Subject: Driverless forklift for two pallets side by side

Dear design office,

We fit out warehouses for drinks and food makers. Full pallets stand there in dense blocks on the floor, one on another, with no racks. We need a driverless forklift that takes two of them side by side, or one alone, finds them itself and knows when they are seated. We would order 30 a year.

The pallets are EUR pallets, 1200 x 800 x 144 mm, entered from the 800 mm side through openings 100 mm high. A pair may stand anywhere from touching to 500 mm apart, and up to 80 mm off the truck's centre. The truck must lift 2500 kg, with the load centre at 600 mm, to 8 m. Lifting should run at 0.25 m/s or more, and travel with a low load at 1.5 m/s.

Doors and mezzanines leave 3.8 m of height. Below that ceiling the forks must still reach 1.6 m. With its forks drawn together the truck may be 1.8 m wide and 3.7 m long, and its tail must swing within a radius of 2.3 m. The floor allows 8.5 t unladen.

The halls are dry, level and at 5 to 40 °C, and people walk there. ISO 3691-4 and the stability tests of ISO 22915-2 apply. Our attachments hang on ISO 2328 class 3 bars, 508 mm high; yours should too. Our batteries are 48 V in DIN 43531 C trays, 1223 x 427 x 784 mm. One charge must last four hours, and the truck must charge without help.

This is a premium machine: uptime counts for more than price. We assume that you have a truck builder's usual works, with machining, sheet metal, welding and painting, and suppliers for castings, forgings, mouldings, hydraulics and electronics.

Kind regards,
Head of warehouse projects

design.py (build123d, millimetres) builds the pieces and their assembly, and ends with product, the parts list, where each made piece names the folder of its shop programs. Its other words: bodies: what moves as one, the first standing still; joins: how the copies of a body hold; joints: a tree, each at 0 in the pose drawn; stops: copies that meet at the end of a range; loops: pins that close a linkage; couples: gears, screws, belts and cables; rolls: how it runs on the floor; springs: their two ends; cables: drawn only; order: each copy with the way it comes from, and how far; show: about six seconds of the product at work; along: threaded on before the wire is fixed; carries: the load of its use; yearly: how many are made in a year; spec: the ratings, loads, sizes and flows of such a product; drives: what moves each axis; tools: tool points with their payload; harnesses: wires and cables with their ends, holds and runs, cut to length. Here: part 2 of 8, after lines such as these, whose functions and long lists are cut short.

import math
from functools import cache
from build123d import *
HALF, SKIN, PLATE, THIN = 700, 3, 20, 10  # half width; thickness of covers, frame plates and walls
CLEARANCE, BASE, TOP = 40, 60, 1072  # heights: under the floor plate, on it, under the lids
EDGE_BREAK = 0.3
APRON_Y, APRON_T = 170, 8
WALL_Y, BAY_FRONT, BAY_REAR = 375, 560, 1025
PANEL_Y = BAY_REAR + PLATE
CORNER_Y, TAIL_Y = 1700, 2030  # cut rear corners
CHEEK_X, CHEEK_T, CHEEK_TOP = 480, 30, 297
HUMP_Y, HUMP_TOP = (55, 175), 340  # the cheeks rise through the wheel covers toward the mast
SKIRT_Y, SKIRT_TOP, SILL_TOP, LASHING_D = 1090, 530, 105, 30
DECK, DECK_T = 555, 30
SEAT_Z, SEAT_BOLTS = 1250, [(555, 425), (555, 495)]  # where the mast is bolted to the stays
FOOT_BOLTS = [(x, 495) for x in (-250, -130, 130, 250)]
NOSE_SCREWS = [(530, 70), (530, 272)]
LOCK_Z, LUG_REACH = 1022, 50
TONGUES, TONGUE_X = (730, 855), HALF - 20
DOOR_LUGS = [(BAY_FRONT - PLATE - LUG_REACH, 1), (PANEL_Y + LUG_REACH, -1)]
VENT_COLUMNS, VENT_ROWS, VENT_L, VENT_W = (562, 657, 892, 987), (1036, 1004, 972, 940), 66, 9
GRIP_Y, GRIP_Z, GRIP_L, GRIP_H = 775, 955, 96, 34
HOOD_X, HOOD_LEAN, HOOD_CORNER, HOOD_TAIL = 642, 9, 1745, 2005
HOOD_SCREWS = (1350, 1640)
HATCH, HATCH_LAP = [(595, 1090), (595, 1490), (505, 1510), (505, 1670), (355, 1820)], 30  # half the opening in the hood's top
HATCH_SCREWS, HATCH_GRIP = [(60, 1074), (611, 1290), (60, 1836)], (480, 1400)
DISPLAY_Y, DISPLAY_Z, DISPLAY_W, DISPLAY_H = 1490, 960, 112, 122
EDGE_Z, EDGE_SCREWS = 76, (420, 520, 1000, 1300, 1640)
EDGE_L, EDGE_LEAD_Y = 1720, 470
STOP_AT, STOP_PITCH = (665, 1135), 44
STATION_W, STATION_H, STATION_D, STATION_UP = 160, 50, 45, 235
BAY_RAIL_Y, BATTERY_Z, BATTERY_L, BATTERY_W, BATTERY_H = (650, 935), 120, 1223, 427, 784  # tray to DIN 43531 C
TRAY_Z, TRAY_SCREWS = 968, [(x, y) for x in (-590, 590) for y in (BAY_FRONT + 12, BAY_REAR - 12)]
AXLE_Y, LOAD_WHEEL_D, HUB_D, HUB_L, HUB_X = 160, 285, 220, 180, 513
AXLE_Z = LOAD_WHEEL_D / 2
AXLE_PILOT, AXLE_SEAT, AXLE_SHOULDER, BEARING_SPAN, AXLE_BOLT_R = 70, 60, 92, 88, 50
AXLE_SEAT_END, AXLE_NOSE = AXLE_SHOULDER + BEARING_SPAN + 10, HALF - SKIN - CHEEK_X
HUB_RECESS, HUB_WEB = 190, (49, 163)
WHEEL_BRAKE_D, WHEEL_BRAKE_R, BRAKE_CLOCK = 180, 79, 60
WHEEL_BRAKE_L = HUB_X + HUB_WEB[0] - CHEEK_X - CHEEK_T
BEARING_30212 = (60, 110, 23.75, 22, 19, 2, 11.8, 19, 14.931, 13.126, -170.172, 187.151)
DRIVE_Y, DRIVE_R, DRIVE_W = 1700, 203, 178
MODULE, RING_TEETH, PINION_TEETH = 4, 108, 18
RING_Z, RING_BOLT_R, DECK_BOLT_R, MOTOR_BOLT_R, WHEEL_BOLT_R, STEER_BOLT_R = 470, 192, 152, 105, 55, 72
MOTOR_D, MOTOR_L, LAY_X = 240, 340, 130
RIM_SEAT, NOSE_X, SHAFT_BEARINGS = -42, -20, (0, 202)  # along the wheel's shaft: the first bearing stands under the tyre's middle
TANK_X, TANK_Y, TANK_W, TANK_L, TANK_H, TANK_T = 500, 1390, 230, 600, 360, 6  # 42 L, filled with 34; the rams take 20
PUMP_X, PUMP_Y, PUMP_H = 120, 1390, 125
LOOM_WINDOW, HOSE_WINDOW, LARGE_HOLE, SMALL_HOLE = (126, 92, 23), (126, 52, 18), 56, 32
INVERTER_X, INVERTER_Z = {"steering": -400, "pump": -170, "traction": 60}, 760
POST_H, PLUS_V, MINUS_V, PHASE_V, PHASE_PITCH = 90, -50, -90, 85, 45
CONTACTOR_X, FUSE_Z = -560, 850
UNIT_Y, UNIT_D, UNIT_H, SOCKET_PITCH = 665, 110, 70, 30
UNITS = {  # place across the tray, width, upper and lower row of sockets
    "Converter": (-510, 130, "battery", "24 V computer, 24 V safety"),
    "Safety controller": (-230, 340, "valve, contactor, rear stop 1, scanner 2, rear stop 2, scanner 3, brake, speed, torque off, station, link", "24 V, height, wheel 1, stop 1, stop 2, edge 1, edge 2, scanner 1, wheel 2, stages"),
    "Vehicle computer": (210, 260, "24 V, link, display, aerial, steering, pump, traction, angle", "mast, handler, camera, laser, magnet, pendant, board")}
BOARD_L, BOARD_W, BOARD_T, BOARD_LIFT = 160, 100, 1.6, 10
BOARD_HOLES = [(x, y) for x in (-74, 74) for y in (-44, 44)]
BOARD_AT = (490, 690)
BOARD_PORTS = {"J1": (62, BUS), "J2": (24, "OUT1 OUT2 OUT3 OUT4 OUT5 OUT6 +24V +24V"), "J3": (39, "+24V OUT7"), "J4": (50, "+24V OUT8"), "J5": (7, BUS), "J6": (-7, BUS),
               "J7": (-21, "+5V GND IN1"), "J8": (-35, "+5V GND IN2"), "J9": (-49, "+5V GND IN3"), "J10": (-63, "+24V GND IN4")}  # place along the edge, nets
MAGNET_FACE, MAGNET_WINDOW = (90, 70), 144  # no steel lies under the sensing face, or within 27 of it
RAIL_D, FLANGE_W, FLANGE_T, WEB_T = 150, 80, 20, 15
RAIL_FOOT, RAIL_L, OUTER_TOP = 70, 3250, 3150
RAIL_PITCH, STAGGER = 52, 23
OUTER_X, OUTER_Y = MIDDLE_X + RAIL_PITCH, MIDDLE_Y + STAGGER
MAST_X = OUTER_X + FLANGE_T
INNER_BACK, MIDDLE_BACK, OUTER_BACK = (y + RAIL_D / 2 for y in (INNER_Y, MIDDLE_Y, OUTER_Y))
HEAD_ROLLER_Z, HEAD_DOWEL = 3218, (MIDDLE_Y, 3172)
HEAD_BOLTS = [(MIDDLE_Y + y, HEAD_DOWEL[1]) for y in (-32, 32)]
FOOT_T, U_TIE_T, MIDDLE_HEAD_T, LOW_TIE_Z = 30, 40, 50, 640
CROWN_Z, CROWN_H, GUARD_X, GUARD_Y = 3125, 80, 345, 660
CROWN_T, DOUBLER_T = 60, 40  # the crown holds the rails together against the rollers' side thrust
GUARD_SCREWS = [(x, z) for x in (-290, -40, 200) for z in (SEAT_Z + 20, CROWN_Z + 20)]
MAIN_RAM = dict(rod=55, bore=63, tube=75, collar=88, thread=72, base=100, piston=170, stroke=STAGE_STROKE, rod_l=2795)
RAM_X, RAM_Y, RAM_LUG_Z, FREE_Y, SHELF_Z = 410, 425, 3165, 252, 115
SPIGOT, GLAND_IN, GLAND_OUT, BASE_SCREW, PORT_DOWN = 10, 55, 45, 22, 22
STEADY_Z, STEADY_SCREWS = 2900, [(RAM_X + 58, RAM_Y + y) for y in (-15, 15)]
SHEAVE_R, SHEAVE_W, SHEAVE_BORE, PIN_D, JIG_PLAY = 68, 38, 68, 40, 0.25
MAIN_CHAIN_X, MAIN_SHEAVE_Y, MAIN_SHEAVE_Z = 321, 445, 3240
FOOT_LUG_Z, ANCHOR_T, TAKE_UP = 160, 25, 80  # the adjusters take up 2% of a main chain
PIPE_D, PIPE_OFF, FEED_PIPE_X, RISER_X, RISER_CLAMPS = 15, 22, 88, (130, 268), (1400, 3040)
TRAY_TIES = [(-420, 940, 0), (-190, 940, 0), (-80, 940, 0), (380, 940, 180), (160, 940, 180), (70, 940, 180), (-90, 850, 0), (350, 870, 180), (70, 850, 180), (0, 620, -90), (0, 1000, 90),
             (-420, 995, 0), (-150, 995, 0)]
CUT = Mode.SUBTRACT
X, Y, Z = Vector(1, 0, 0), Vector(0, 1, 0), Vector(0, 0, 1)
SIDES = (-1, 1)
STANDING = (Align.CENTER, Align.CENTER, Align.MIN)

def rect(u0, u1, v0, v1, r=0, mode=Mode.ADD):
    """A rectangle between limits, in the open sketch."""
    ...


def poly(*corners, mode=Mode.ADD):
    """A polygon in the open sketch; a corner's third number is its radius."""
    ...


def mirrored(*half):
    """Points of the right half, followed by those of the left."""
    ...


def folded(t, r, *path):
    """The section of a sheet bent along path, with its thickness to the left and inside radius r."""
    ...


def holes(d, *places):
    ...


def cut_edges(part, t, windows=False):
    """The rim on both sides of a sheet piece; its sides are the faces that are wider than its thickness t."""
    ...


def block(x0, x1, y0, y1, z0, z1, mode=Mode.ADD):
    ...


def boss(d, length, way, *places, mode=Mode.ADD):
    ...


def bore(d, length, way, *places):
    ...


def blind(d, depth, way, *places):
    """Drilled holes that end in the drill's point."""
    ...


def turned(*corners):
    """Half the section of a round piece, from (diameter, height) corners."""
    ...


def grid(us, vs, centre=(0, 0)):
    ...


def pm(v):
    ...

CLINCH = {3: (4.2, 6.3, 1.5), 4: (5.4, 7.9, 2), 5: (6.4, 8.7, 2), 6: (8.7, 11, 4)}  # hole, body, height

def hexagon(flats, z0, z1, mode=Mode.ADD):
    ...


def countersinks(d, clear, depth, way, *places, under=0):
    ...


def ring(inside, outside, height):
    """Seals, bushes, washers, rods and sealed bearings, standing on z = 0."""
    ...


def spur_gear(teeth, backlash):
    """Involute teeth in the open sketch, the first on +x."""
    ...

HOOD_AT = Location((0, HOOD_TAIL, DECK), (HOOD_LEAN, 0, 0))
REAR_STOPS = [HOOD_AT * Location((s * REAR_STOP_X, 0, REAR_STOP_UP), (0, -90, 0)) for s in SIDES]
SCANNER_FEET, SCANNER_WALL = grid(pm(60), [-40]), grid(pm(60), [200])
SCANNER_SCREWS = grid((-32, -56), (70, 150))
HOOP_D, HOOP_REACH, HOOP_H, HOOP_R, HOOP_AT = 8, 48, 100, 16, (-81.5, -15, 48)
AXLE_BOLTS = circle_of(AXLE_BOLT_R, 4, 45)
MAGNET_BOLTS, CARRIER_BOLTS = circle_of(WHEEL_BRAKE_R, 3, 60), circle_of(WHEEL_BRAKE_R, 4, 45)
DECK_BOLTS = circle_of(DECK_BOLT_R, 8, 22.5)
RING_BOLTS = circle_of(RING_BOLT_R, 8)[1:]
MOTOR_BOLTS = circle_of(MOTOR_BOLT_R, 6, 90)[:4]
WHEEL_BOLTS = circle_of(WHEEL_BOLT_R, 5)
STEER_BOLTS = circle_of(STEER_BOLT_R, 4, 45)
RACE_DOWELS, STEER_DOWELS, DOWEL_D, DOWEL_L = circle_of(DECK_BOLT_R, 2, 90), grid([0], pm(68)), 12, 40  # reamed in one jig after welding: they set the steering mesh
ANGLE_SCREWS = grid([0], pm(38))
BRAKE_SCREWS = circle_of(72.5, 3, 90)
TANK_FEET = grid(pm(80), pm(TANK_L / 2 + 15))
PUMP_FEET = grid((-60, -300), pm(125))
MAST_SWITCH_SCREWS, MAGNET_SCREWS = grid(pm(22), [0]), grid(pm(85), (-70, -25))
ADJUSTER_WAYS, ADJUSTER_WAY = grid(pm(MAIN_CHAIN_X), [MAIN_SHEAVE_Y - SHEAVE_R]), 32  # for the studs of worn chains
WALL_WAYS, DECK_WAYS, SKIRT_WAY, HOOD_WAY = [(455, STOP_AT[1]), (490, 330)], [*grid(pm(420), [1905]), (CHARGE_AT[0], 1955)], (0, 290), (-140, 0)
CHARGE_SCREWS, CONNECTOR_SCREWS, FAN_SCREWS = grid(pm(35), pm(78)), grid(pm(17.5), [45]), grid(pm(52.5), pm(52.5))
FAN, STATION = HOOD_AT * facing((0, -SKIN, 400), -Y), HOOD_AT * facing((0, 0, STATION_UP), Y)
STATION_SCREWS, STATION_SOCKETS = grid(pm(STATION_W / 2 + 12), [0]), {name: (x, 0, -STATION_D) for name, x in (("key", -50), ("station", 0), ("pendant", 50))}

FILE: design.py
# ---------------------------------------------------------------- covers
def wheel_cover(s, dressed):
    with BuildPart() as cover:
        with BuildSketch(Plane.XY.offset(CLEARANCE)):
            folded(SKIN, SKIN, (CHEEK_X, 0), (HALF, 0), (HALF, WALL_Y - 1))
        extrude(amount=CHEEK_TOP - CLEARANCE)
        bore(9, SKIN, Y, *[(x, 0, z) for x, z in NOSE_SCREWS])
        bore(9, SKIN, -X, (HALF, AXLE_Y, AXLE_Z))
        if dressed:
            chamfer(cut_edges(cover.part, SKIN), EDGE_BREAK)
        if s < 0:
            mirror(about=Plane.YZ, mode=Mode.REPLACE)
    return cover.part


def make_left_wheel_cover(dressed=True):
    return wheel_cover(-1, dressed)


def make_right_wheel_cover(dressed=True):
    return wheel_cover(1, dressed)


@cache
def make_wheel_cover_top(dressed=True):
    beside = CHEEK_X + CHEEK_T + 1
    with BuildPart() as top:
        with BuildSketch():
            poly((CHEEK_X, 0), (HALF, 0, 2 * SKIN), (HALF, WALL_Y - 1), (beside, WALL_Y - 1), (beside, HUMP_Y[0] - 1), (CHEEK_X, HUMP_Y[0] - 1))
        extrude(amount=SKIN / 2, both=True)
        if dressed:
            chamfer(cut_edges(top.part, SKIN), EDGE_BREAK)
    return top.part


def door(s, dressed):
    front = WALL_Y + THIN + 2
    with BuildPart() as panel:
        with BuildSketch(Plane.YZ.offset(HALF)):
            poly((front, SILL_TOP), (SKIRT_Y - 3, SILL_TOP), (SKIRT_Y - 3, DECK + 3), (1295, DECK + 3, 4), (1122, TOP - 10, 4), (PANEL_Y, TOP - 10), (PANEL_Y, TOP - 20), (front, TOP - 20))
            with Locations(*grid(VENT_COLUMNS, VENT_ROWS)):
                SlotOverall(VENT_L, VENT_W, mode=CUT)
            holes(9, *[(y, LOCK_Z) for y, _ in DOOR_LUGS])
        extrude(amount=-SKIN)
        with BuildSketch(Plane.XZ.offset(-front)):
            folded(SKIN, SKIN, (HALF, TOP - 20), (HALF, TOP + SKIN), (HOOD_X, TOP + SKIN))
        extrude(amount=front - PANEL_Y)
        if dressed:
            chamfer(cut_edges(panel.part, SKIN, windows=True), EDGE_BREAK)
        with Locations((HALF, GRIP_Y, GRIP_Z)):  # its edge stays square for the grip's barbs
            Box(2 * SKIN, GRIP_L, GRIP_H, mode=CUT)
        if s < 0:
            mirror(about=Plane.YZ, mode=Mode.REPLACE)
    return panel.part


def make_left_door(dressed=True):
    return door(-1, dressed)


def make_right_door(dressed=True):
    return door(1, dressed)


@cache
def make_door_tongue():
    inside = HALF - THIN - 1
    with BuildPart() as tongue:  # stands between sill and catch, and holds the unlocked door 7 degrees ajar
        with BuildSketch(Plane.XZ):
            poly((TONGUE_X, SILL_TOP - 18), (inside - 3, SILL_TOP - 18), (inside, SILL_TOP + 2), (HALF - SKIN, SILL_TOP + 2), (HALF - SKIN, SILL_TOP + 90), (TONGUE_X, SILL_TOP + 40))
        extrude(amount=3, both=True)
    return tongue.part


@cache
def make_door_catch():
    with BuildPart() as catch:
        block(*pm(10), TONGUES[0] - 15, TONGUES[1] + 15, 0, 40)
    return catch.part


def snap_in(w, h, rim, deep):
    """A bezel on z = 0 whose body snaps into a cut-out w x h of the skin."""
    with BuildSketch() as bezel:
        RectangleRounded(w + 2 * rim, h + 2 * rim, rim)
    extrude(bezel.sketch, amount=3)
    block(*pm(w / 2 - 0.2), *pm(h / 2 - 0.2), -deep, 0)
    block(*pm(10), *pm(h / 2 + 0.5), -SKIN - 2, -SKIN - 0.1)


@cache
def make_door_grip():
    with BuildPart() as grip:
        snap_in(GRIP_L, GRIP_H, 5, 24)
        block(*pm(GRIP_L / 2 - 2), *pm(GRIP_H / 2 - 2), -22, 3, CUT)
    return grip.part


def make_battery_lid(dressed=True):
    with BuildPart() as lid:
        with BuildSketch():
            poly(*mirrored((CHEEK_X + PLATE + 2, BAY_FRONT - PLATE + 2), (CHEEK_X + PLATE + 2, WALL_Y + THIN + 2), (HOOD_X - 2, WALL_Y + THIN + 2), (HOOD_X - 2, PANEL_Y)))
            holes(9, *LID_SCREWS)
        extrude(amount=SKIN)
        if dressed:
            chamfer(cut_edges(lid.part, SKIN), EDGE_BREAK)
    return lid.part


LID_SCREWS = grid(pm(380), (BAY_FRONT + LUG_REACH, BAY_REAR - LUG_REACH))
HOOD_PATH = mirrored((HOOD_X, PANEL_Y - HOOD_TAIL - 50), (HOOD_X, HOOD_CORNER - HOOD_TAIL), (HOOD_X + HOOD_CORNER - HOOD_TAIL, 0))


def make_hood_wall(rise=0, dressed=True):
    with BuildPart() as wall:
        with BuildSketch(Plane(HOOD_AT)):
            folded(SKIN, 2 * SKIN, *HOOD_PATH)
        extrude(amount=TOP)
        block(*pm(HALF), PANEL_Y + 2, TAIL_Y, DECK + 1 + rise, TOP - 0.2 + rise, Mode.INTERSECT)
        with BuildSketch(Plane(FAN)):  # outlet of the air that comes in by the doors' vents
            with GridLocations(0, 12, 1, 9):
                SlotOverall(90, 8)
            with Locations(*FAN_SCREWS):
                Circle(4.5 / 2)
        extrude(amount=-SKIN, mode=CUT)
        if dressed:
            fillet(cut_edges(wall.part, SKIN, windows=True), EDGE_BREAK)
        bore(9, 2 * HALF, X, *[(-HALF, y, DECK + LUG_REACH) for y in HOOD_SCREWS])
        with Locations((-HOOD_X, DISPLAY_Y, DISPLAY_Z)):
            Box(20, DISPLAY_W, DISPLAY_H, mode=CUT)
        with Locations(*REAR_STOPS):
            bore(CLINCH[5][0], SKIN, -Y, *[(0, 0, z) for z in pm(STOP_PITCH)])
            bore(SMALL_HOLE, SKIN, -Y, (HOOD_WAY[0], 0, HOOD_WAY[1]))
        with Locations(STATION):
            block(*pm(STATION_W / 2 + 0.5), *pm(STATION_H / 2 + 0.5), -SKIN, 0, CUT)
            bore(CLINCH[5][0], SKIN, -Z, *STATION_SCREWS)
    return wall.part


def make_hood_top(dressed=True):
    tail = HOOD_TAIL - round((TOP - DECK) * math.tan(math.radians(HOOD_LEAN)))
    cut = HOOD_TAIL - HOOD_CORNER
    with BuildPart() as top:
        with BuildSketch():
            poly(*mirrored((HOOD_X, PANEL_Y + 2), (HOOD_X, tail - cut - 3, 9), (HOOD_X - cut, tail, 9)))
            holes(16.5, AERIAL_AT)
            poly(*mirrored(*[(*p, 10) for p in HATCH]), mode=CUT)
            holes(CLINCH[6][0], *mirrored(*HATCH_SCREWS))
        extrude(amount=SKIN)
        if dressed:
            chamfer(cut_edges(top.part, SKIN, windows=True), EDGE_BREAK)
    return top.part


@cache
def make_hood_hatch(dressed=True):
    with BuildPart() as hatch:  # over filler, filter, fuses, valves, brake and the plugs of the hood's own parts
        with BuildSketch():
            poly(*mirrored(*HATCH))
            offset(amount=HATCH_LAP)
            rect(-HALF, 1, PANEL_Y, TAIL_Y, mode=CUT)
            holes(6.6, *HATCH_SCREWS)
            with Locations(HATCH_GRIP):
                Rectangle(GRIP_L, GRIP_H, mode=CUT)
        extrude(amount=SKIN / 2, both=True)
        if dressed:
            chamfer(cut_edges(hatch.part, SKIN), EDGE_BREAK)
    return hatch.part


AERIAL_AT = (-570, 1570)


def edge_carrier(y0, y1):
    with BuildPart() as carrier:
        block(0, 15, y0, y1, EDGE_Z - 22, EDGE_Z + 38)
        bore(6.6, 15, X, *[(0, y, EDGE_Z) for y in EDGE_SCREWS if y0 < y < y1])
        if y0 < EDGE_LEAD_Y:
            bore(18, 15, X, (0, EDGE_LEAD_Y, EDGE_Z))
    return carrier.part


@cache
def make_front_edge_carrier():
    return edge_carrier(10, 570)


@cache
def make_rear_edge_carrier():
    return edge_carrier(940, 1685)


@cache
def make_edge_rail():
    with BuildPart() as rail:
        with BuildSketch(Plane.XZ.offset(-10)):
            rect(0, 12, *pm(20))
            rect(3, 10, *pm(17), mode=CUT)
            rect(3, 12, *pm(13), mode=CUT)
        extrude(amount=-EDGE_L)
        bore(6.6, 3, X, *[(0, y, 0) for y in EDGE_SCREWS])
        bore(14, 3, X, (0, EDGE_LEAD_Y, 0))
    return rail.part


@cache
def make_contact_edge():
    with BuildPart() as edge:  # its foot snaps into the rail, over the screws
        with BuildSketch(Plane.XZ.offset(-10)):
            poly((7, -12), (10, -13.8), (10, -12.8), (12, -12.8), (12, -20), (50, -14, 12), (50, 14, 12), (12, 20), (12, 12.8), (10, 12.8), (10, 13.8), (7, 12))
            rect(22, 42, *pm(8), 6, CUT)
        extrude(amount=-EDGE_L)
        boss(10, 7, X, (0, EDGE_LEAD_Y, 0))
    return edge.part


# ---------------------------------------------------------------- load wheels
@cache
def make_stub_axle():
    seat, seat_end, nose = AXLE_SEAT + 0.02, AXLE_SEAT_END, AXLE_NOSE
    with BuildPart() as axle:
        with BuildSketch(Plane.XZ):
            turned((0, -15), (128, -15), (130, -14), (130, 0), (AXLE_PILOT - 0.04, 0), (AXLE_PILOT - 0.04, AXLE_SHOULDER - 1), (AXLE_PILOT - 1, AXLE_SHOULDER), (seat, AXLE_SHOULDER),
                   (seat, seat_end - 1), (AXLE_SEAT - 2, seat_end), (52, seat_end), (52, seat_end + 4), (55, seat_end + 4), (55, nose - 9), (52, nose - 7), (40, nose - 7), (40, nose), (0, nose))
        revolve(axis=Axis.Z)
        bore(13.5, 15, -Z, *AXLE_BOLTS)
        blind(8, 20, -Z, (0, 0, nose))
    return axle.part


CUP_SEATS = [CHEEK_X + AXLE_SHOULDER - HUB_X + v for v in (BEARING_30212[2], BEARING_SPAN - BEARING_30212[2])]


@cache
def make_wheel_hub():
    cup, rim = BEARING_30212[1] - 0.06, HUB_D + 0.22  # press fits
    near, far = HUB_WEB
    with BuildPart() as hub:
        with BuildSketch(Plane.XZ):
            turned((HUB_RECESS, 0), (HUB_D - 4, 0), (rim, 3), (rim, HUB_L - 3), (HUB_D - 4, HUB_L), (HUB_RECESS, HUB_L), (HUB_RECESS, far), (cup + 2, far), (cup, far - 1),
                   (cup, CUP_SEATS[1]), (cup - 12, CUP_SEATS[1]), (cup - 12, CUP_SEATS[0]), (cup, CUP_SEATS[0]), (cup, near + 1), (cup + 2, near), (HUB_RECESS, near))
        revolve(axis=Axis.Z)
        bore(11, HUB_L, Z, *CARRIER_BOLTS)
    return hub.part


@cache
def make_wheel_brake_magnet():
    with BuildPart() as magnet:  # centred by the axle; its springs and discs are drawn as one with it
        boss(WHEEL_BRAKE_D, 30, Z, (0, 0, 0))
        boss(140, WHEEL_BRAKE_L - 4, Z, (0, 0, 0))
        Hole(AXLE_PILOT / 2 + 0.05)
        bore(10, 22, Z, *MAGNET_BOLTS)
        boss(12, CHEEK_T, -Z, (WHEEL_BRAKE_R, 0, 0))  # its socket reaches through the cheek
    return magnet.part


@cache
def make_wheel_brake_carrier():
    with BuildPart() as carrier:  # drives the outer discs
        boss(WHEEL_BRAKE_D, WHEEL_BRAKE_L - 31, -Z, (0, 0, 0))
        bore(140.2, WHEEL_BRAKE_L, -Z, (0, 0, -3))
        Hole(57)
        bore(10, 20, -Z, *CARRIER_BOLTS)
    return carrier.part


@cache
def make_seal_sleeve():
    with BuildPart() as sleeve:
        with BuildSketch(Plane.XZ):
            turned((AXLE_SEAT + 0.1, 0), (AXLE_PILOT, 0), (AXLE_PILOT, 13), (AXLE_PILOT - 1, 14), (AXLE_SEAT + 0.1, 14))
        revolve(axis=Axis.Z)
    return sleeve.part


@cache
def make_axle_nut():
    with BuildPart() as part:
        add(ring(55, 75, 11))
        with PolarLocations(37.5, 4):
            Box(6, 7, 30, mode=CUT)
    return part.part


@cache
def tyre(inside, outside, width):
    with BuildPart() as band:
        Cylinder(outside / 2, width)
        chamfer(band.edges().filter_by(GeomType.CIRCLE), 3)
        Hole(inside / 2)
    return band.part


# ---------------------------------------------------------------- drive unit, about the steering axis
def make_gear_case():
    with BuildPart() as case:
        boss(430, 15, -Z, (0, 0, RING_Z))
        boss(236, 42, -Z, (LAY_X, 0, RING_Z - 15))
        boss(120, 42, -Z, (0, 0, RING_Z - 15))
        block(96, 185, *pm(60), DRIVE_R, RING_Z - 50)
        boss(270, 114, X, (96, 0, DRIVE_R))
        boss(145, 100 - NOSE_X, X, (NOSE_X, 0, DRIVE_R))
        bore(216, 32, -Z, (LAY_X, 0, RING_Z - 16))  # room of the helical stage
        bore(60, 44.2, -Z, (0, 0, RING_Z))
        bore(240, 76, X, (106, 0, DRIVE_R))  # room of the bevel stage
        bore(35.1, 130, -Z, (LAY_X, 0, RING_Z - 40))
        bore(BEARING_30212[1], 10, X, (NOSE_X, 0, DRIVE_R))
        bore(98, 20, X, (NOSE_X, 0, DRIVE_R))
        bore(BEARING_30212[1], SHAFT_BEARINGS[1] - SHAFT_BEARINGS[0], X, (SHAFT_BEARINGS[0], 0, DRIVE_R))
        bore(13.5, 15, -Z, *[(*p, RING_Z) for p in RING_BOLTS])
        bore(11, 15, -Z, *[(*p, RING_Z) for p in MOTOR_BOLTS])
    return case.part


def make_wheel_shaft():
    d, near, far = BEARING_30212[0], SHAFT_BEARINGS[0] + BEARING_30212[2], SHAFT_BEARINGS[1] - BEARING_30212[2]
    with BuildPart() as shaft:  # with its wheel flange and crown wheel
        with BuildSketch(Plane.XZ):
            turned((0, RIM_SEAT - 18), (80, RIM_SEAT - 18), (80, RIM_SEAT), (140, RIM_SEAT), (140, RIM_SEAT + 20), (d, RIM_SEAT + 20), (d, near), (d + 12, near), (d + 12, 156),
                   (160, 156), (160, 143), (226, 148), (226, 172), (d + 12, 172), (d + 12, far), (d, far), (d, 200), (0, 200))
        revolve(axis=Axis.Z)
        bore(12, 20, Z, *[(*p, RIM_SEAT) for p in WHEEL_BOLTS])
    return shaft.part


def make_layshaft():
    with BuildPart() as shaft:  # bevel pinion below, helical wheel above
        with BuildSketch(Plane.XZ):
            turned((0, DRIVE_R + 80), (25, DRIVE_R + 80), (35, DRIVE_R + 113), (35, RING_Z - 47.9), (60, RING_Z - 47.9), (60, RING_Z - 45), (210, RING_Z - 45), (210, RING_Z - 19), (60, RING_Z - 19), (60, RING_Z - 16.1), (0, RING_Z - 16.1))
        revolve(axis=Axis.Z)
    return shaft.part


def make_drive_rim():
    with BuildPart() as rim:
        with BuildSketch(Plane.XZ):
            turned((80.1, RIM_SEAT - 18), (270, RIM_SEAT - 18), (280, -DRIVE_W / 2), (305, -DRIVE_W / 2), (305, DRIVE_W / 2), (280, DRIVE_W / 2), (270, RIM_SEAT), (80.1, RIM_SEAT))
        revolve(axis=Axis.Z)
        bore(13.5, 18, -Z, *[(*p, RIM_SEAT) for p in WHEEL_BOLTS])
    return rim.part


def stud(way, *places):
    """M8 power terminals: a post, and a nut above the room for the cable lug."""
    boss(8, 16, way, *places)
    boss(14, 6, way, *[Vector(p) + way * 8 for p in places])


def socket(way, *places):
    """M12 sockets, 12 high."""
    boss(12, 12, way, *places)


MOTOR_POSTS, BRAKE_SOCKET = [(x, -104, MOTOR_L + 28) for x in (-32, 0, 32)], (54, 31, 66.3)
RESOLVER_SOCKET, SPEED_SOCKETS = (-38, 0, 170), [(0, y, 45) for y in (0, -21)]


def make_traction_stator():
    with BuildPart() as stator:
        Cylinder(MOTOR_D / 2, MOTOR_L, align=STANDING)
        with Locations((0, 0, MOTOR_L / 2)), PolarLocations(MOTOR_D / 2, 18):
            Box(16, 22, MOTOR_L - 90, mode=CUT)  # cooling ribs
        block(*pm(48), -104, -86, MOTOR_L, MOTOR_L + 38)
        stud(-Y, *MOTOR_POSTS)
        bore(131, MOTOR_L - 80, Z, (0, 0, 40))
        bore(62, MOTOR_L - 48, Z, (0, 0, 24))
        bore(40, MOTOR_L, Z, (0, 0, 0))
        bore(10, 25, Z, *MOTOR_BOLTS)
        bore(8, 20, -Z, *[(*p, MOTOR_L) for p in BRAKE_SCREWS])
    return stator.part


def make_traction_rotor():
    with BuildPart() as rotor:
        boss(30, MOTOR_L + 110, Z, (0, 0, -44))
        boss(38, MOTOR_L - 80, Z, (0, 0, 40))
        boss(130, MOTOR_L - 140, Z, (0, 0, 70))
        boss(10, 25, Z, (0, 0, MOTOR_L + 66))
        for flat in ((-44, -15), (MOTOR_L, MOTOR_L + 66)):  # the keys of pinion and brake hub are drawn as flats
            block(12, 20, *pm(15), *flat, CUT)
    return rotor.part


def keyed_disc(d, width):
    with BuildPart() as disc:
        add(ring(30, d, width))
        block(12, 16, *pm(10), 0, width)
    return disc.part


def make_brake_magnet():
    with BuildPart() as brake:
        add(ring(44, 165, 66.3))
        bore(126, 12, Z, (0, 0, 0))
        bore(9, 67, Z, *BRAKE_SCREWS)
        bore(4, 12, -Z, *[(x, 0, 66.3) for x in pm(38)])
        socket(Z, BRAKE_SOCKET)
    return brake.part


def encoder_body(screw, places):
    boss(90, 4, Z, (0, 0, 0))
    boss(58, 45, Z, (0, 0, 0))
    bore(screw, 4, Z, *places)
    socket(Z, (0, 0, 45))


def make_motor_encoder():
    with BuildPart() as encoder:
        encoder_body(4.5, grid(pm(38), [0]))
        socket(Z, SPEED_SOCKETS[1])
        bore(10.1, 28, Z, (0, 0, 0))
    return encoder.part


def make_steering_encoder():
    with BuildPart() as encoder:
        encoder_body(6.6, ANGLE_SCREWS)
        bore(10.1, 20, Z, (0, 0, 0))
        bore(40.2, 4.2, Z, (0, 0, 19.9))
    return encoder.part


def make_encoder_shaft():
    with BuildPart() as shaft:
        boss(10, 85, -Z, (0, 0, 20))
        boss(40, 4, Z, (0, 0, 20))
        block(4, 5, *pm(5), -65, -52, CUT)  # flat for the set screw
    return shaft.part


def make_slewing_gear():
    with BuildPart() as gear:
        with BuildSketch():
            spur_gear(RING_TEETH, 0.3)
            Circle(170, mode=CUT)
        extrude(amount=45)
        bore(352.2, 12.2, Z, (0, 0, 21.9))  # raceway
        bore(12, 28, Z, *RING_BOLTS)
    return gear.part


def make_slewing_race():
    with BuildPart() as race:
        boss(339, 45, Z, (0, 0, 10))
        boss(352, 12, Z, (0, 0, 22))
        bore(270, 60, Z, (0, 0, 0))
        bore(DOWEL_D + 0.05, 18, -Z, *[(*p, 55) for p in RACE_DOWELS])
        bore(12, 28, -Z, *[(*p, 55) for p in DECK_BOLTS])
    return race.part


PINION_D, PINION_W, PINION_BORE, KEY_W, KEY_TO = MODULE * (PINION_TEETH + 2), 46, 30, 8, 18.3


def pinion_blank(bore_d, width, hub=0):
    with BuildPart() as blank:
        Cylinder(PINION_D / 2, width, align=STANDING)
        if hub:
            boss(30, hub, -Z, (0, 0, 0))
        Hole(bore_d / 2)
    return blank.part


def make_steering_pinion():
    with BuildPart() as pinion:
        with BuildSketch():
            spur_gear(PINION_TEETH, 0.2)
            Circle(PINION_BORE / 2, mode=CUT)
            rect(0, KEY_TO, *pm(KEY_W / 2), mode=CUT)
        extrude(amount=PINION_W)
    return pinion.part


def make_encoder_pinion():
    with BuildPart() as pinion:
        with BuildSketch():
            spur_gear(PINION_TEETH, 0.2)
        extrude(amount=12)
        boss(30, 12, -Z, (0, 0, 0))
        Hole(5)
        bore(5, 12, -X, (15, 0, -6))
    return pinion.part


def make_steering_gearbox():
    with BuildPart() as case:
        block(*pm(64), *pm(80), 0, 12)
        boss(115, 120, Z, (0, 0, 0))
        bore(96, 80.2, Z, (0, 0, 24.9))
        bore(40.1, 25, Z, (0, 0, 0))
        bore(24, 20, Z, (0, 0, 100))
        bore(11, 12, Z, *STEER_BOLTS)
        bore(DOWEL_D + 0.05, 12, Z, *STEER_DOWELS)
        bore(6, 13, -Z, *[(0, y, 120) for y in pm(51)])
    return case.part


def make_planet_carrier():
    with BuildPart() as carrier:  # with its keyed output shaft
        boss(PINION_BORE - 0.05, PINION_W, Z, (0, 0, RING_Z - DECK + 1))
        block(0, KEY_TO - 0.5, *pm(KEY_W / 2 - 0.02), RING_Z - DECK + 4, RING_Z - DECK + PINION_W - 3)
        boss(40, DECK - RING_Z - PINION_W + 24, -Z, (0, 0, 25))
        boss(94, 80, Z, (0, 0, 25))
        bore(21, 40, -Z, (0, 0, 105))
        bore(10, 26, Z, (0, 0, RING_Z - DECK))
    return carrier.part


def make_steering_stator():
    with BuildPart() as stator:
        boss(115, 8, Z, (0, 0, 0))
        boss(110, 170, Z, (0, 0, 0))
        bore(16, 170, Z, *[(0, y, 8) for y in pm(51)])
        socket(Z, RESOLVER_SOCKET)
        bore(63, 120.2, Z, (0, 0, 19.9))
        bore(12.1, 160, Z, (0, 0, 0))
        bore(6.6, 8, Z, *grid([0], pm(51)))
        boss(23, 14, Z, (0, 0, 170))  # M23 socket
    return stator.part


def make_steering_rotor():
    with BuildPart() as rotor:
        boss(12, 205, Z, (0, 0, -50))
        boss(62, 120, Z, (0, 0, 20))
    return rotor.part


# ---------------------------------------------------------------- power pack
def make_tank_shell():
    with BuildPart() as shell:
        with BuildSketch(Plane.YZ):
            folded(TANK_T, TANK_T, *mirrored((TANK_L / 2 - 7, TANK_T), (TANK_L / 2 - 7, TANK_H)))
        extrude(amount=TANK_W / 2, both=True)
        bore(62, TANK_T, -Z, (0, FILTER_V, TANK_H))
    return shell.part


FILTER_V, FILTER_SCREWS, FILTER_PAD_T = -110, grid([0], pm(52)), 12
SUCTION_AT, SUCTION_THREAD, TANK_SIDE_X = (250, 42), 33, TANK_W / 2 - 8


@cache
def make_tank_side():
    with BuildPart() as side:
        with BuildSketch(Plane.YZ):
            poly(*mirrored((TANK_L / 2 - 7 - TANK_T, TANK_T), (TANK_L / 2 - 7 - TANK_T, TANK_H - TANK_T, TANK_T)))
        extrude(amount=2, both=True)
    return side.part


def make_tank_port_side():
    with BuildPart() as side:
        add(make_tank_side())
        bore(34, 4, X, (-2, *SUCTION_AT))
    return side.part


def make_suction_boss():
    with BuildPart() as part:
        with BuildSketch(Plane.XZ):
            turned((SUCTION_THREAD, 0), (50, 0), (52, 1), (52, PLATE), (SUCTION_THREAD + 1, PLATE), (SUCTION_THREAD, PLATE - 0.5))
        revolve(axis=Axis.Z)
    return part.part


def make_filter_pad():
    with BuildPart() as pad:  # welded all round; the shell closes its screw holes
        with BuildSketch():
            SlotOverall(130, 90, rotation=90)
            holes(62, (0, 0))
            holes(6, *FILTER_SCREWS)
        extrude(amount=FILTER_PAD_T)
    return pad.part


def make_tank_floor():
    with BuildPart() as floor:
        with BuildSketch():
            RectangleRounded(TANK_W + 6, TANK_L + 60, 8)
            holes(9, *TANK_FEET)
        extrude(amount=6)
    return floor.part


def make_return_filter():
    with BuildPart() as housing:
        with BuildSketch():
            SlotOverall(124, 84, rotation=90)
            holes(6.6, *FILTER_SCREWS)
        extrude(amount=6)
        boss(80, 55, Z, (0, 0, 0))
        boss(40, 20, Z, (0, 0, 55))  # breather and filler
        boss(60, 200, -Z, (0, 0, 0))
        boss(22, 30, -X, (-35, 0, 30))
    return housing.part


PUMP_POSTS = [(-200 + k * PHASE_PITCH, 0, 130) for k in (-1, 0, 1)]


def make_pump_motor():
    with BuildPart() as motor:
        boss(220, 380, -X, (0, 0, 0))
        block(-330, -30, *pm(140), -PUMP_H, 15 - PUMP_H)
        block(-330, -30, *pm(60), -PUMP_H, -80)
        block(-270, -130, *pm(22), 100, 130)
        stud(Z, *PUMP_POSTS)
        bore(10, 25, -X, *[(0, y, 0) for y in pm(62)])
        bore(80, 8, -X, (0, 0, 0))
        bore(11, 15, Z, *[(*p, -PUMP_H) for p in PUMP_FEET])
    return motor.part


def make_gear_pump():
    with BuildPart() as pump:
        with BuildSketch(Plane.YZ):
            SlotOverall(150, 100)
            holes(11, *grid(pm(62), [0]))
        extrude(amount=14)
        with BuildSketch(Plane.YZ):
            RectangleRounded(90, 110, 25)
        extrude(amount=115)
        boss(79.9, 6, -X, (0, 0, 0))
        boss(22, 30, Z, (65, 0, 55))
        boss(38, 30, Y, (85, 45, 0))
    return pump.part


MANIFOLD_D, MANIFOLD_PORTS = 104, [(22 * k, 86 if k % 2 else 52) for k in range(-2, 3)]  # 40 apart: left main ram, free ram, handler's pressure and return, right main ram
STOP_VALVE = (34, MANIFOLD_D + 60, -78)


def make_lift_manifold():
    with BuildPart() as manifold:
        block(*pm(55), 0, MANIFOLD_D, *pm(100))
        boss(36, 60, Y, *[(x, MANIFOLD_D, z) for x, z in grid(pm(26), pm(35))])  # solenoids
        boss(36, 60, -Y, STOP_VALVE)
        boss(30, 40, -Z, (26, MANIFOLD_D / 2, -100))  # pressure compensator of the lowering valve
        boss(22, 55, -Z, (-26, MANIFOLD_D / 2, -100))  # load pressure sensor
        boss(20, 20, Z, *[(*p, 100) for p in MANIFOLD_PORTS])
        boss(20, 30, Y, *[(x, MANIFOLD_D, 80) for x in pm(32)])
        bore(9, MANIFOLD_D, Y, *[(0, 0, z) for z in pm(80)])
        socket(Y, (0, MANIFOLD_D, 0), STOP_VALVE)
    return manifold.part


# ---------------------------------------------------------------- electrics
BATTERY_POSTS, CHARGE_POSTS = [(-250, y, BATTERY_H - 14) for y in (-175, -115)], [(x, -45, -10) for x in pm(22)]
HOUSING_L, HOUSING_W, HOUSING_H = 108, 70, 33


def make_battery():
    with BuildPart() as battery:
        Box(BATTERY_L, BATTERY_W, BATTERY_H, align=STANDING)
        block(*pm(BATTERY_L / 2 - 6), *pm(BATTERY_W / 2 - 6), BATTERY_H - 45, BATTERY_H, CUT)
        with Locations((0, 0, BATTERY_H - 45)), GridLocations(100, 204, 12, 2):
            Box(96, 198, 15, align=STANDING)  # 24 cells
        for x, y, z in BATTERY_POSTS:
            block(x, x + 40, y - 13, y + 13, z - 16, z + 12)  # insulated end terminals, which come with their leads
    return battery.part


@cache
def connector_half():
    """Of two like housings that overlap by 36."""
    with BuildPart() as housing:
        block(*pm(HOUSING_W / 2), -18, HOUSING_L - 18, *pm(HOUSING_H / 2))
        fillet(housing.edges().filter_by(Axis.Y), 3)
        block(*pm(HOUSING_W), *pm(18), 0, HOUSING_H, CUT)
        bore(7, HOUSING_H, Z, *[(*p, -HOUSING_H / 2) for p in CONNECTOR_SCREWS])
    return housing.part


def make_charging_plate():
    with BuildPart() as plate:
        block(*pm(52), 0, 8, *pm(90))
        fillet(plate.edges().filter_by(Axis.Y), 8)
        block(*pm(35), CHARGE_POSTS[0][1], 0, *pm(60))
        for s in SIDES:
            block(*pm(42), 8, 12, s * 12, s * 62)  # contact pads
        bore(6.6, 8, Y, *[(x, 0, z) for x, z in CHARGE_SCREWS])
        stud(-Y, *CHARGE_POSTS)
    return plate.part


def make_hood_fan():
    with BuildPart() as fan:  # frame and rotor are drawn as one
        with BuildSketch():
            RectangleRounded(120, 120, 6)
            holes(116, (0, 0))
            holes(4.3, *FAN_SCREWS)
            Circle(24)
        extrude(amount=38)
        with PolarLocations(41, 4):
            Box(36, 5, 3, align=STANDING)
        with PolarLocations(39, 7), Locations(Location((0, 0, 21), (40, 0, 0))):
            Box(33, 30, 1.5)
    return fan.part


PHASE_POSTS = [(k * PHASE_PITCH, POST_H, PHASE_V) for k in (-1, 0, 1)]
INVERTER_SOCKETS = {name: (x, POST_H - 15, z) for name, x, z in (("inverter", 70, 20), ("feedback", 35, 20), ("off in", -70, -12), ("off out", 35, -12))}


@cache
def make_inverter():
    with BuildPart() as inverter:
        block(*pm(95), 0, 10, *pm(138))
        block(*pm(90), 10, POST_H - 15, *pm(110))
        bore(9, 10, Y, *[(0, 0, z) for z in pm(125)])
        boss(20, 15, -Y, *PHASE_POSTS, (0, POST_H, PLUS_V), (0, POST_H, MINUS_V))
        stud(Y, *PHASE_POSTS)
        bore(8, 16, -Y, (0, POST_H, PLUS_V), (0, POST_H, MINUS_V))
        socket(Y, *INVERTER_SOCKETS.values())
    return inverter.part


def switchgear(high):
    block(*pm(55), 0, 5, *pm(15))
    block(*pm(30), 0, POST_H - 15, *pm(high))
    bore(6.6, 5, Y, *[(x, 0, 0) for x in pm(45)])
    boss(20, 15, -Y, *[(0, POST_H, z) for z in pm(20)])
    bore(8, 16, -Y, (0, POST_H, -20))


def make_contactor():
    with BuildPart() as contactor:
        switchgear(45)
        bore(8, 16, -Y, (0, POST_H, 20))
        socket(Y, (-23, POST_H - 15, 32))
    return contactor.part


def make_main_fuse():
    with BuildPart() as fuse:
        switchgear(40)
        stud(Y, (0, POST_H, 20))
        boss(5, 12, Z, (0, 60, 40))  # stud of the control fuse
        boss(9, 4, Z, (0, 60, 45))
    return fuse.part


BUS_W, BUS_T = 25, 5


def bus_bar(*posts):
    with BuildPart() as bar:
        with BuildSketch(Plane.XZ):
            rect(min(posts) - 14, max(posts) + 14, *pm(BUS_W / 2))
            holes(9, *grid(posts, [0]))
        extrude(amount=-BUS_T)
    return bar.part


def make_plus_bar():
    return bus_bar(CONTACTOR_X, *INVERTER_X.values())


def make_minus_bar():
    return bus_bar(*INVERTER_X.values())


FUSE_LINK = (INVERTER_Z + PLUS_V + 40, FUSE_Z - 20)


def make_fuse_bar():
    return bus_bar(0, FUSE_LINK[1] - FUSE_LINK[0])


BUS_SCREWS = [*grid(INVERTER_X.values(), (INVERTER_Z + PLUS_V, INVERTER_Z + MINUS_V)), *grid([CONTACTOR_X], (INVERTER_Z + PLUS_V, *FUSE_LINK))]
UNIT_SCREWS = [(x + s * (w / 2 + 10), UNIT_Y) for x, w, *_ in UNITS.values() for s in SIDES]


def make_control_tray():
    with BuildPart() as tray:
        with BuildSketch():
            rect(*pm(HOOD_X - 12), BAY_FRONT + 2, BAY_REAR - 2, 6)
            holes(6.6, *TRAY_SCREWS)
            holes(CLINCH[5][0], *UNIT_SCREWS)
            with Locations(*[Location((x, y), angle) for x, y, angle in TRAY_TIES]), Locations(*grid([0], pm(7))):
                SlotOverall(14, 4, mode=CUT)  # for cable ties
            with Locations(BOARD_AT):
                holes(3, *BOARD_HOLES)
        extrude(amount=-SKIN)
    return tray.part


def unit_sockets(name):
    rows = [row.split(", ") for row in UNITS[name][2:]]
    return {port: ((k - (len(row) - 1) / 2) * SOCKET_PITCH, UNIT_D / 2, z) for row, z in zip(rows, (52, 20)) for k, port in enumerate(row)}


def control_unit(name):
    width = UNITS[name][1]
    with BuildPart() as unit:
        Box(width + 40, UNIT_D, 4, align=STANDING)
        Box(width, UNIT_D, UNIT_H, align=STANDING)
        with Locations((0, 0, UNIT_H)), GridLocations(0, 18, 1, 5):
            Box(width, 9, 10, mode=CUT)
        bore(5.5, 4, Z, *grid(pm(width / 2 + 10), [0]))
        socket(Y, *unit_sockets(name).values())
    return unit.part


@cache
def make_valve_board():
    with BuildPart() as board:
        with BuildSketch():
            Rectangle(BOARD_L, BOARD_W)
            holes(3.2, *BOARD_HOLES)
            holes(3, *[(x + u, 4.7 - BOARD_W / 2) for ref, (x, _) in BOARD_PORTS.items() for u in (pm(2.35) if ref == "J2" else [0])])  # pegs of the sockets
        extrude(amount=BOARD_T)
    return board.part


@cache
def make_board_spacer():
    with BuildPart() as spacer:
        hexagon(5.5, 0, BOARD_LIFT)
        boss(3, 6, -Z, (0, 0, 0))
        bore(3, 7, -Z, (0, 0, BOARD_LIFT))
    return spacer.part


@cache
def make_stop_box():
    with BuildPart() as box:
        block(*pm(30), 0, 68, *pm(34))
        fillet(box.edges().filter_by(Axis.X), 6)
        block(*pm(12), 0, 4, *pm(STOP_PITCH + 8))
        bore(5.5, 4, Y, *[(0, 0, z) for z in pm(STOP_PITCH)])
        socket(-X, (-30, 34, 0))
    return box.part


@cache
def make_stop_head():
    with BuildPart() as head:
        with BuildSketch(Plane.XZ):
            turned((0, 0), (29, 0), (29, 11), (22, 11), (22, 20), (40, 24), (40, 34), (28, 39), (0, 39))
        revolve(axis=Axis.Z)
    return head.part


def make_control_station():
    key, selector, reset, pendant = grid((-60, -20, 20, 60), [0])
    with BuildPart() as station:  # key switch, automatic or manual selector, reset button and capped pendant socket
        with BuildSketch():
            RectangleRounded(STATION_W + 44, STATION_H + 20, 8)
            holes(5.5, *STATION_SCREWS)
        extrude(amount=4)
        block(*pm(STATION_W / 2), *pm(STATION_H / 2), -STATION_D, 0)
        boss(30, 12, Z, key, selector, reset, pendant)
        with Locations(key):
            block(*pm(1.5), *pm(11), 12, 38)
        with Locations(selector):
            block(*pm(4), *pm(14), 12, 28)
        boss(22, 15, Z, reset)
        boss(26, 26, Z, pendant)
        socket(-Z, *STATION_SOCKETS.values())
    return station.part


@cache
def make_scanner_bracket():
    with BuildPart() as bracket:
        with BuildSketch(Plane.XY.offset(4)):
            folded(4, 4, *mirrored((81.5, -70), (81.5, 0)))
        extrude(amount=211)
        with BuildSketch(Plane.YZ):
            poly((-80, 165), (-30, 215), (-80, 215))
        extrude(amount=90, both=True, mode=CUT)
        bore(6.6, 180, X, *[(-90, y, z) for y, z in SCANNER_SCREWS])
        bore(6.6, 4, -Y, *[(x, 0, z) for x, z in SCANNER_WALL])
    return bracket.part

def make_scanner_hoop():
    with BuildPart() as hoop:  # shields the front scanner's adjusting screws
        with BuildLine(Plane.XZ):
            FilletPolyline((0, 0), (-HOOP_REACH, 0), (-HOOP_REACH, HOOP_H), (0, HOOP_H), radius=HOOP_R)
        with BuildSketch(Plane.YZ):
            Circle(HOOP_D / 2)
        sweep()
    return hoop.part


@cache
def make_scanner_foot():
    with BuildPart() as foot:
        with BuildSketch():
            poly((-88, 0), (88, 0), (88, -170, 80), (-88, -170, 80))
            holes(6.6, *SCANNER_FEET)
        extrude(amount=4)
    return foot.part


@cache
def make_scanner():
    with BuildPart() as scanner:
        with BuildSketch(Plane.XY.offset(10)):
            poly((-77.5, -10), (77.5, -10), (77.5, -168, 70), (-77.5, -168, 70))
        extrude(amount=182)
        chamfer(scanner.edges().group_by(Axis.Z)[-1], 10)
        block(*pm(80), -170, -70, 22, 110, CUT)
        block(*pm(32), -170, -166, 140, 172, CUT)  # status display
        for s in SIDES:
            bore(6, 12, -s * X, *[(s * 77.5, y, z) for y, z in SCANNER_SCREWS])
        socket(X, (77.5, -86, 135))
    return scanner.part


@cache
def make_scanner_window():
    with BuildPart() as window:
        with BuildSketch(Plane.XY.offset(22)):
            poly((-70, -70), (70, -70), (70, -158, 66), (-70, -158, 66))
        with BuildSketch(Plane.XY.offset(110)):
            poly((-76, -70), (76, -70), (76, -166, 70), (-76, -166, 70))
        loft()
    return window.part


def make_magnet_sensor():
    with BuildPart() as sensor:
        block(*pm(60), *pm(55), 0, 118)
        block(*pm(95), -85, 55, 0, 4)
        block(*pm(MAGNET_FACE[0] / 2), *pm(MAGNET_FACE[1] / 2), -APRON_T, 0)  # the sensing face reaches through the apron
        with Locations((0, 0, 118)), GridLocations(0, 26, 1, 4):
            Box(120, 10, 12, mode=CUT)
        bore(6.6, 4, Z, *MAGNET_SCREWS)
        socket(-X, (-60, -35, 60))
    return sensor.part


def make_display():
    with BuildPart() as display:
        snap_in(DISPLAY_W, DISPLAY_H, 10, 35)
        with Locations(*[(0, y, -20) for y in pm(DISPLAY_H / 2 - 4)]):
            Box(DISPLAY_W - 10, 4, 36, mode=CUT)
        socket(-Z, (0, 0, -35))
    return display.part


def make_spot_lamp():
    with BuildPart() as lamp:
        boss(72, 34, Z, (0, 0, 0))
        bore(56, 4, -Z, (0, 0, 34))
        boss(20, 16, -Z, (0, 0, 0))
    return lamp.part


def make_aerial():
    with BuildPart() as aerial:
        boss(50, 12, Z, (0, 0, 0))
        fillet(aerial.edges().group_by(Axis.Z)[-1], 8)
        boss(16, 12, -Z, (0, 0, 0))
    return aerial.part


# ---------------------------------------------------------------- outer mast
@cache
def make_outer_rail():
    with BuildPart() as rail:
        with BuildSketch():
            rect(*pm(RAIL_D / 2), 0, RAIL_PITCH)
            rect(*pm(RAIL_D / 2 - FLANGE_T), FLANGE_T, RAIL_PITCH, mode=CUT)
        extrude(amount=OUTER_TOP - BASE)
    return rail.part


RAM_FOOT_SCREWS = grid(pm(RAM_X), pm(BASE_SCREW), (0, RAM_Y))


def make_mast_foot():
    with BuildPart() as foot:
        with BuildSketch():
            rect(*pm(MAST_X + 6), OUTER_BACK, 525)
            holes(22, *FOOT_BOLTS)
            holes(ADJUSTER_WAY, *ADJUSTER_WAYS)
        extrude(amount=FOOT_T)
        countersinks(12, 13.5, FOOT_T, Z, *RAM_FOOT_SCREWS)
    return foot.part


def make_low_tie():
    with BuildPart() as tie:
        with BuildSketch():
            poly(*mirrored((MAST_X + 12, 478, 30), (MAST_X + 12, OUTER_BACK + 15), (MAST_X, OUTER_BACK), (MAST_X, OUTER_Y - 50), (CHEEK_X - 5, OUTER_Y - 20), (CHEEK_X - 5, 512, 20)))
        extrude(amount=U_TIE_T)
    return tie.part


def make_seat_tie(dressed=True):
    with BuildPart() as tie:
        with BuildSketch():
            poly(*mirrored((MAST_X + 14, GUARD_Y, 60), (MAST_X + 14, OUTER_BACK + 15), (MAST_X, OUTER_BACK), (MAST_X, OUTER_Y - 50), (CHEEK_X + 15, OUTER_Y), (CHEEK_X + 15, WALL_Y + 15),
                           (590, WALL_Y + 15), (590, 530), (MAST_X, GUARD_Y + 60)))
            holes(22, *mirrored(*SEAT_BOLTS))
        extrude(amount=U_TIE_T)
        blind(8, 20, Y, *[(x, GUARD_Y, z - SEAT_Z) for x, z in GUARD_SCREWS[::2]])
        if dressed:
            chamfer(cut_edges(tie.part, U_TIE_T), EDGE_BREAK)
    return tie.part


@cache
def make_crown_side(dressed=True):
    with BuildPart() as side:
        with BuildSketch(Plane.YZ):
            poly((OUTER_BACK - RAIL_D, CROWN_Z - 55), (OUTER_BACK, CROWN_Z - 55), (OUTER_BACK + 50, CROWN_Z), (GUARD_Y + CROWN_T, CROWN_Z), (GUARD_Y + CROWN_T, CROWN_Z + CROWN_H),
                 (OUTER_BACK, CROWN_Z + CROWN_H), (OUTER_BACK - 40, OUTER_TOP + 44), (OUTER_BACK - RAIL_D, OUTER_TOP + 44))
            holes(17.5, *HEAD_BOLTS)
            holes(14, HEAD_DOWEL)
        extrude(amount=PLATE / 2, both=True)
        if dressed:
            chamfer(cut_edges(side.part, PLATE), EDGE_BREAK)
    return side.part


@cache
def make_crown_doubler(dressed=True):
    with BuildPart() as doubler:  # welded all round to the crown side, clear of the head bolts
        with BuildSketch(Plane.YZ):
            poly((OUTER_BACK - RAIL_D, CROWN_Z - 55), (OUTER_BACK, CROWN_Z - 55), (OUTER_BACK + 50, CROWN_Z), (GUARD_Y + CROWN_T, CROWN_Z), (GUARD_Y + CROWN_T, CROWN_Z + CROWN_H),
                 (OUTER_BACK, CROWN_Z + CROWN_H), (OUTER_BACK - 45, OUTER_TOP, 15), (OUTER_BACK - RAIL_D, OUTER_TOP))
        extrude(amount=DOUBLER_T / 2, both=True)
        if dressed:
            chamfer(cut_edges(doubler.part, DOUBLER_T), EDGE_BREAK)
    return doubler.part


LASER_SCREWS = grid(pm(30), [CROWN_Z + 55])
CLAMP_OFF = 18  # from a pipe to the screw of its clamp
CLAMP_H = PIPE_OFF + 12


def make_crown_tie():
    with BuildPart() as tie:
        with BuildSketch(Plane.XZ):
            rect(*pm(MAST_X), CROWN_Z, CROWN_Z + CROWN_H)
        extrude(amount=-CROWN_T)
        blind(8, 20, Y, *[(x, 0, z) for x, z in GUARD_SCREWS[1::2]])
        blind(8, 22, -Y, *[(x, CROWN_T, z) for x, z in LASER_SCREWS])
    return tie.part


@cache
def make_anchor_gusset(dressed=True):
    with BuildPart() as gusset:  # laps under the crown, and keeps the anchor 23 clear of the lowered sheave
        with BuildSketch():
            poly((MAIN_CHAIN_X - 28, 482, 15), (MAST_X + DOUBLER_T, 482), (MAST_X + DOUBLER_T, GUARD_Y + 40), (GUARD_X + 15, GUARD_Y + 40), (GUARD_X + 15, 585), (MAIN_CHAIN_X - 28, 545))
            holes(17.5, (MAIN_CHAIN_X, MAIN_SHEAVE_Y + SHEAVE_R))
        extrude(amount=ANCHOR_T / 2, both=True)
        if dressed:
            chamfer(cut_edges(gusset.part, ANCHOR_T), EDGE_BREAK)
    return gusset.part


@cache
def make_steady_lug():
    with BuildPart() as lug:
        with BuildSketch():
            poly((MAST_X, OUTER_BACK - 55), (RAM_X + 74, OUTER_BACK - 20), (RAM_X + 74, RAM_Y + 32, 10), (RAM_X + 42, RAM_Y + 32), (RAM_X + 42, OUTER_BACK + 15), (MAST_X, OUTER_BACK))
            holes(10, *STEADY_SCREWS)
        extrude(amount=PLATE / 2, both=True)
    return lug.part


@cache
def make_ram_steady():
    with BuildPart() as steady:  # holds the top of the tube, so that only the rod's length can buckle
        with BuildSketch():
            with Locations((RAM_X, RAM_Y)):
                Circle(MAIN_RAM["collar"] / 2)
                rect(0, 74, *pm(32), 10)
                Circle(MAIN_RAM["tube"] / 2 + 0.3, mode=CUT)
            holes(11.5, *STEADY_SCREWS)
        extrude(amount=THIN / 2, both=True)
    return steady.part
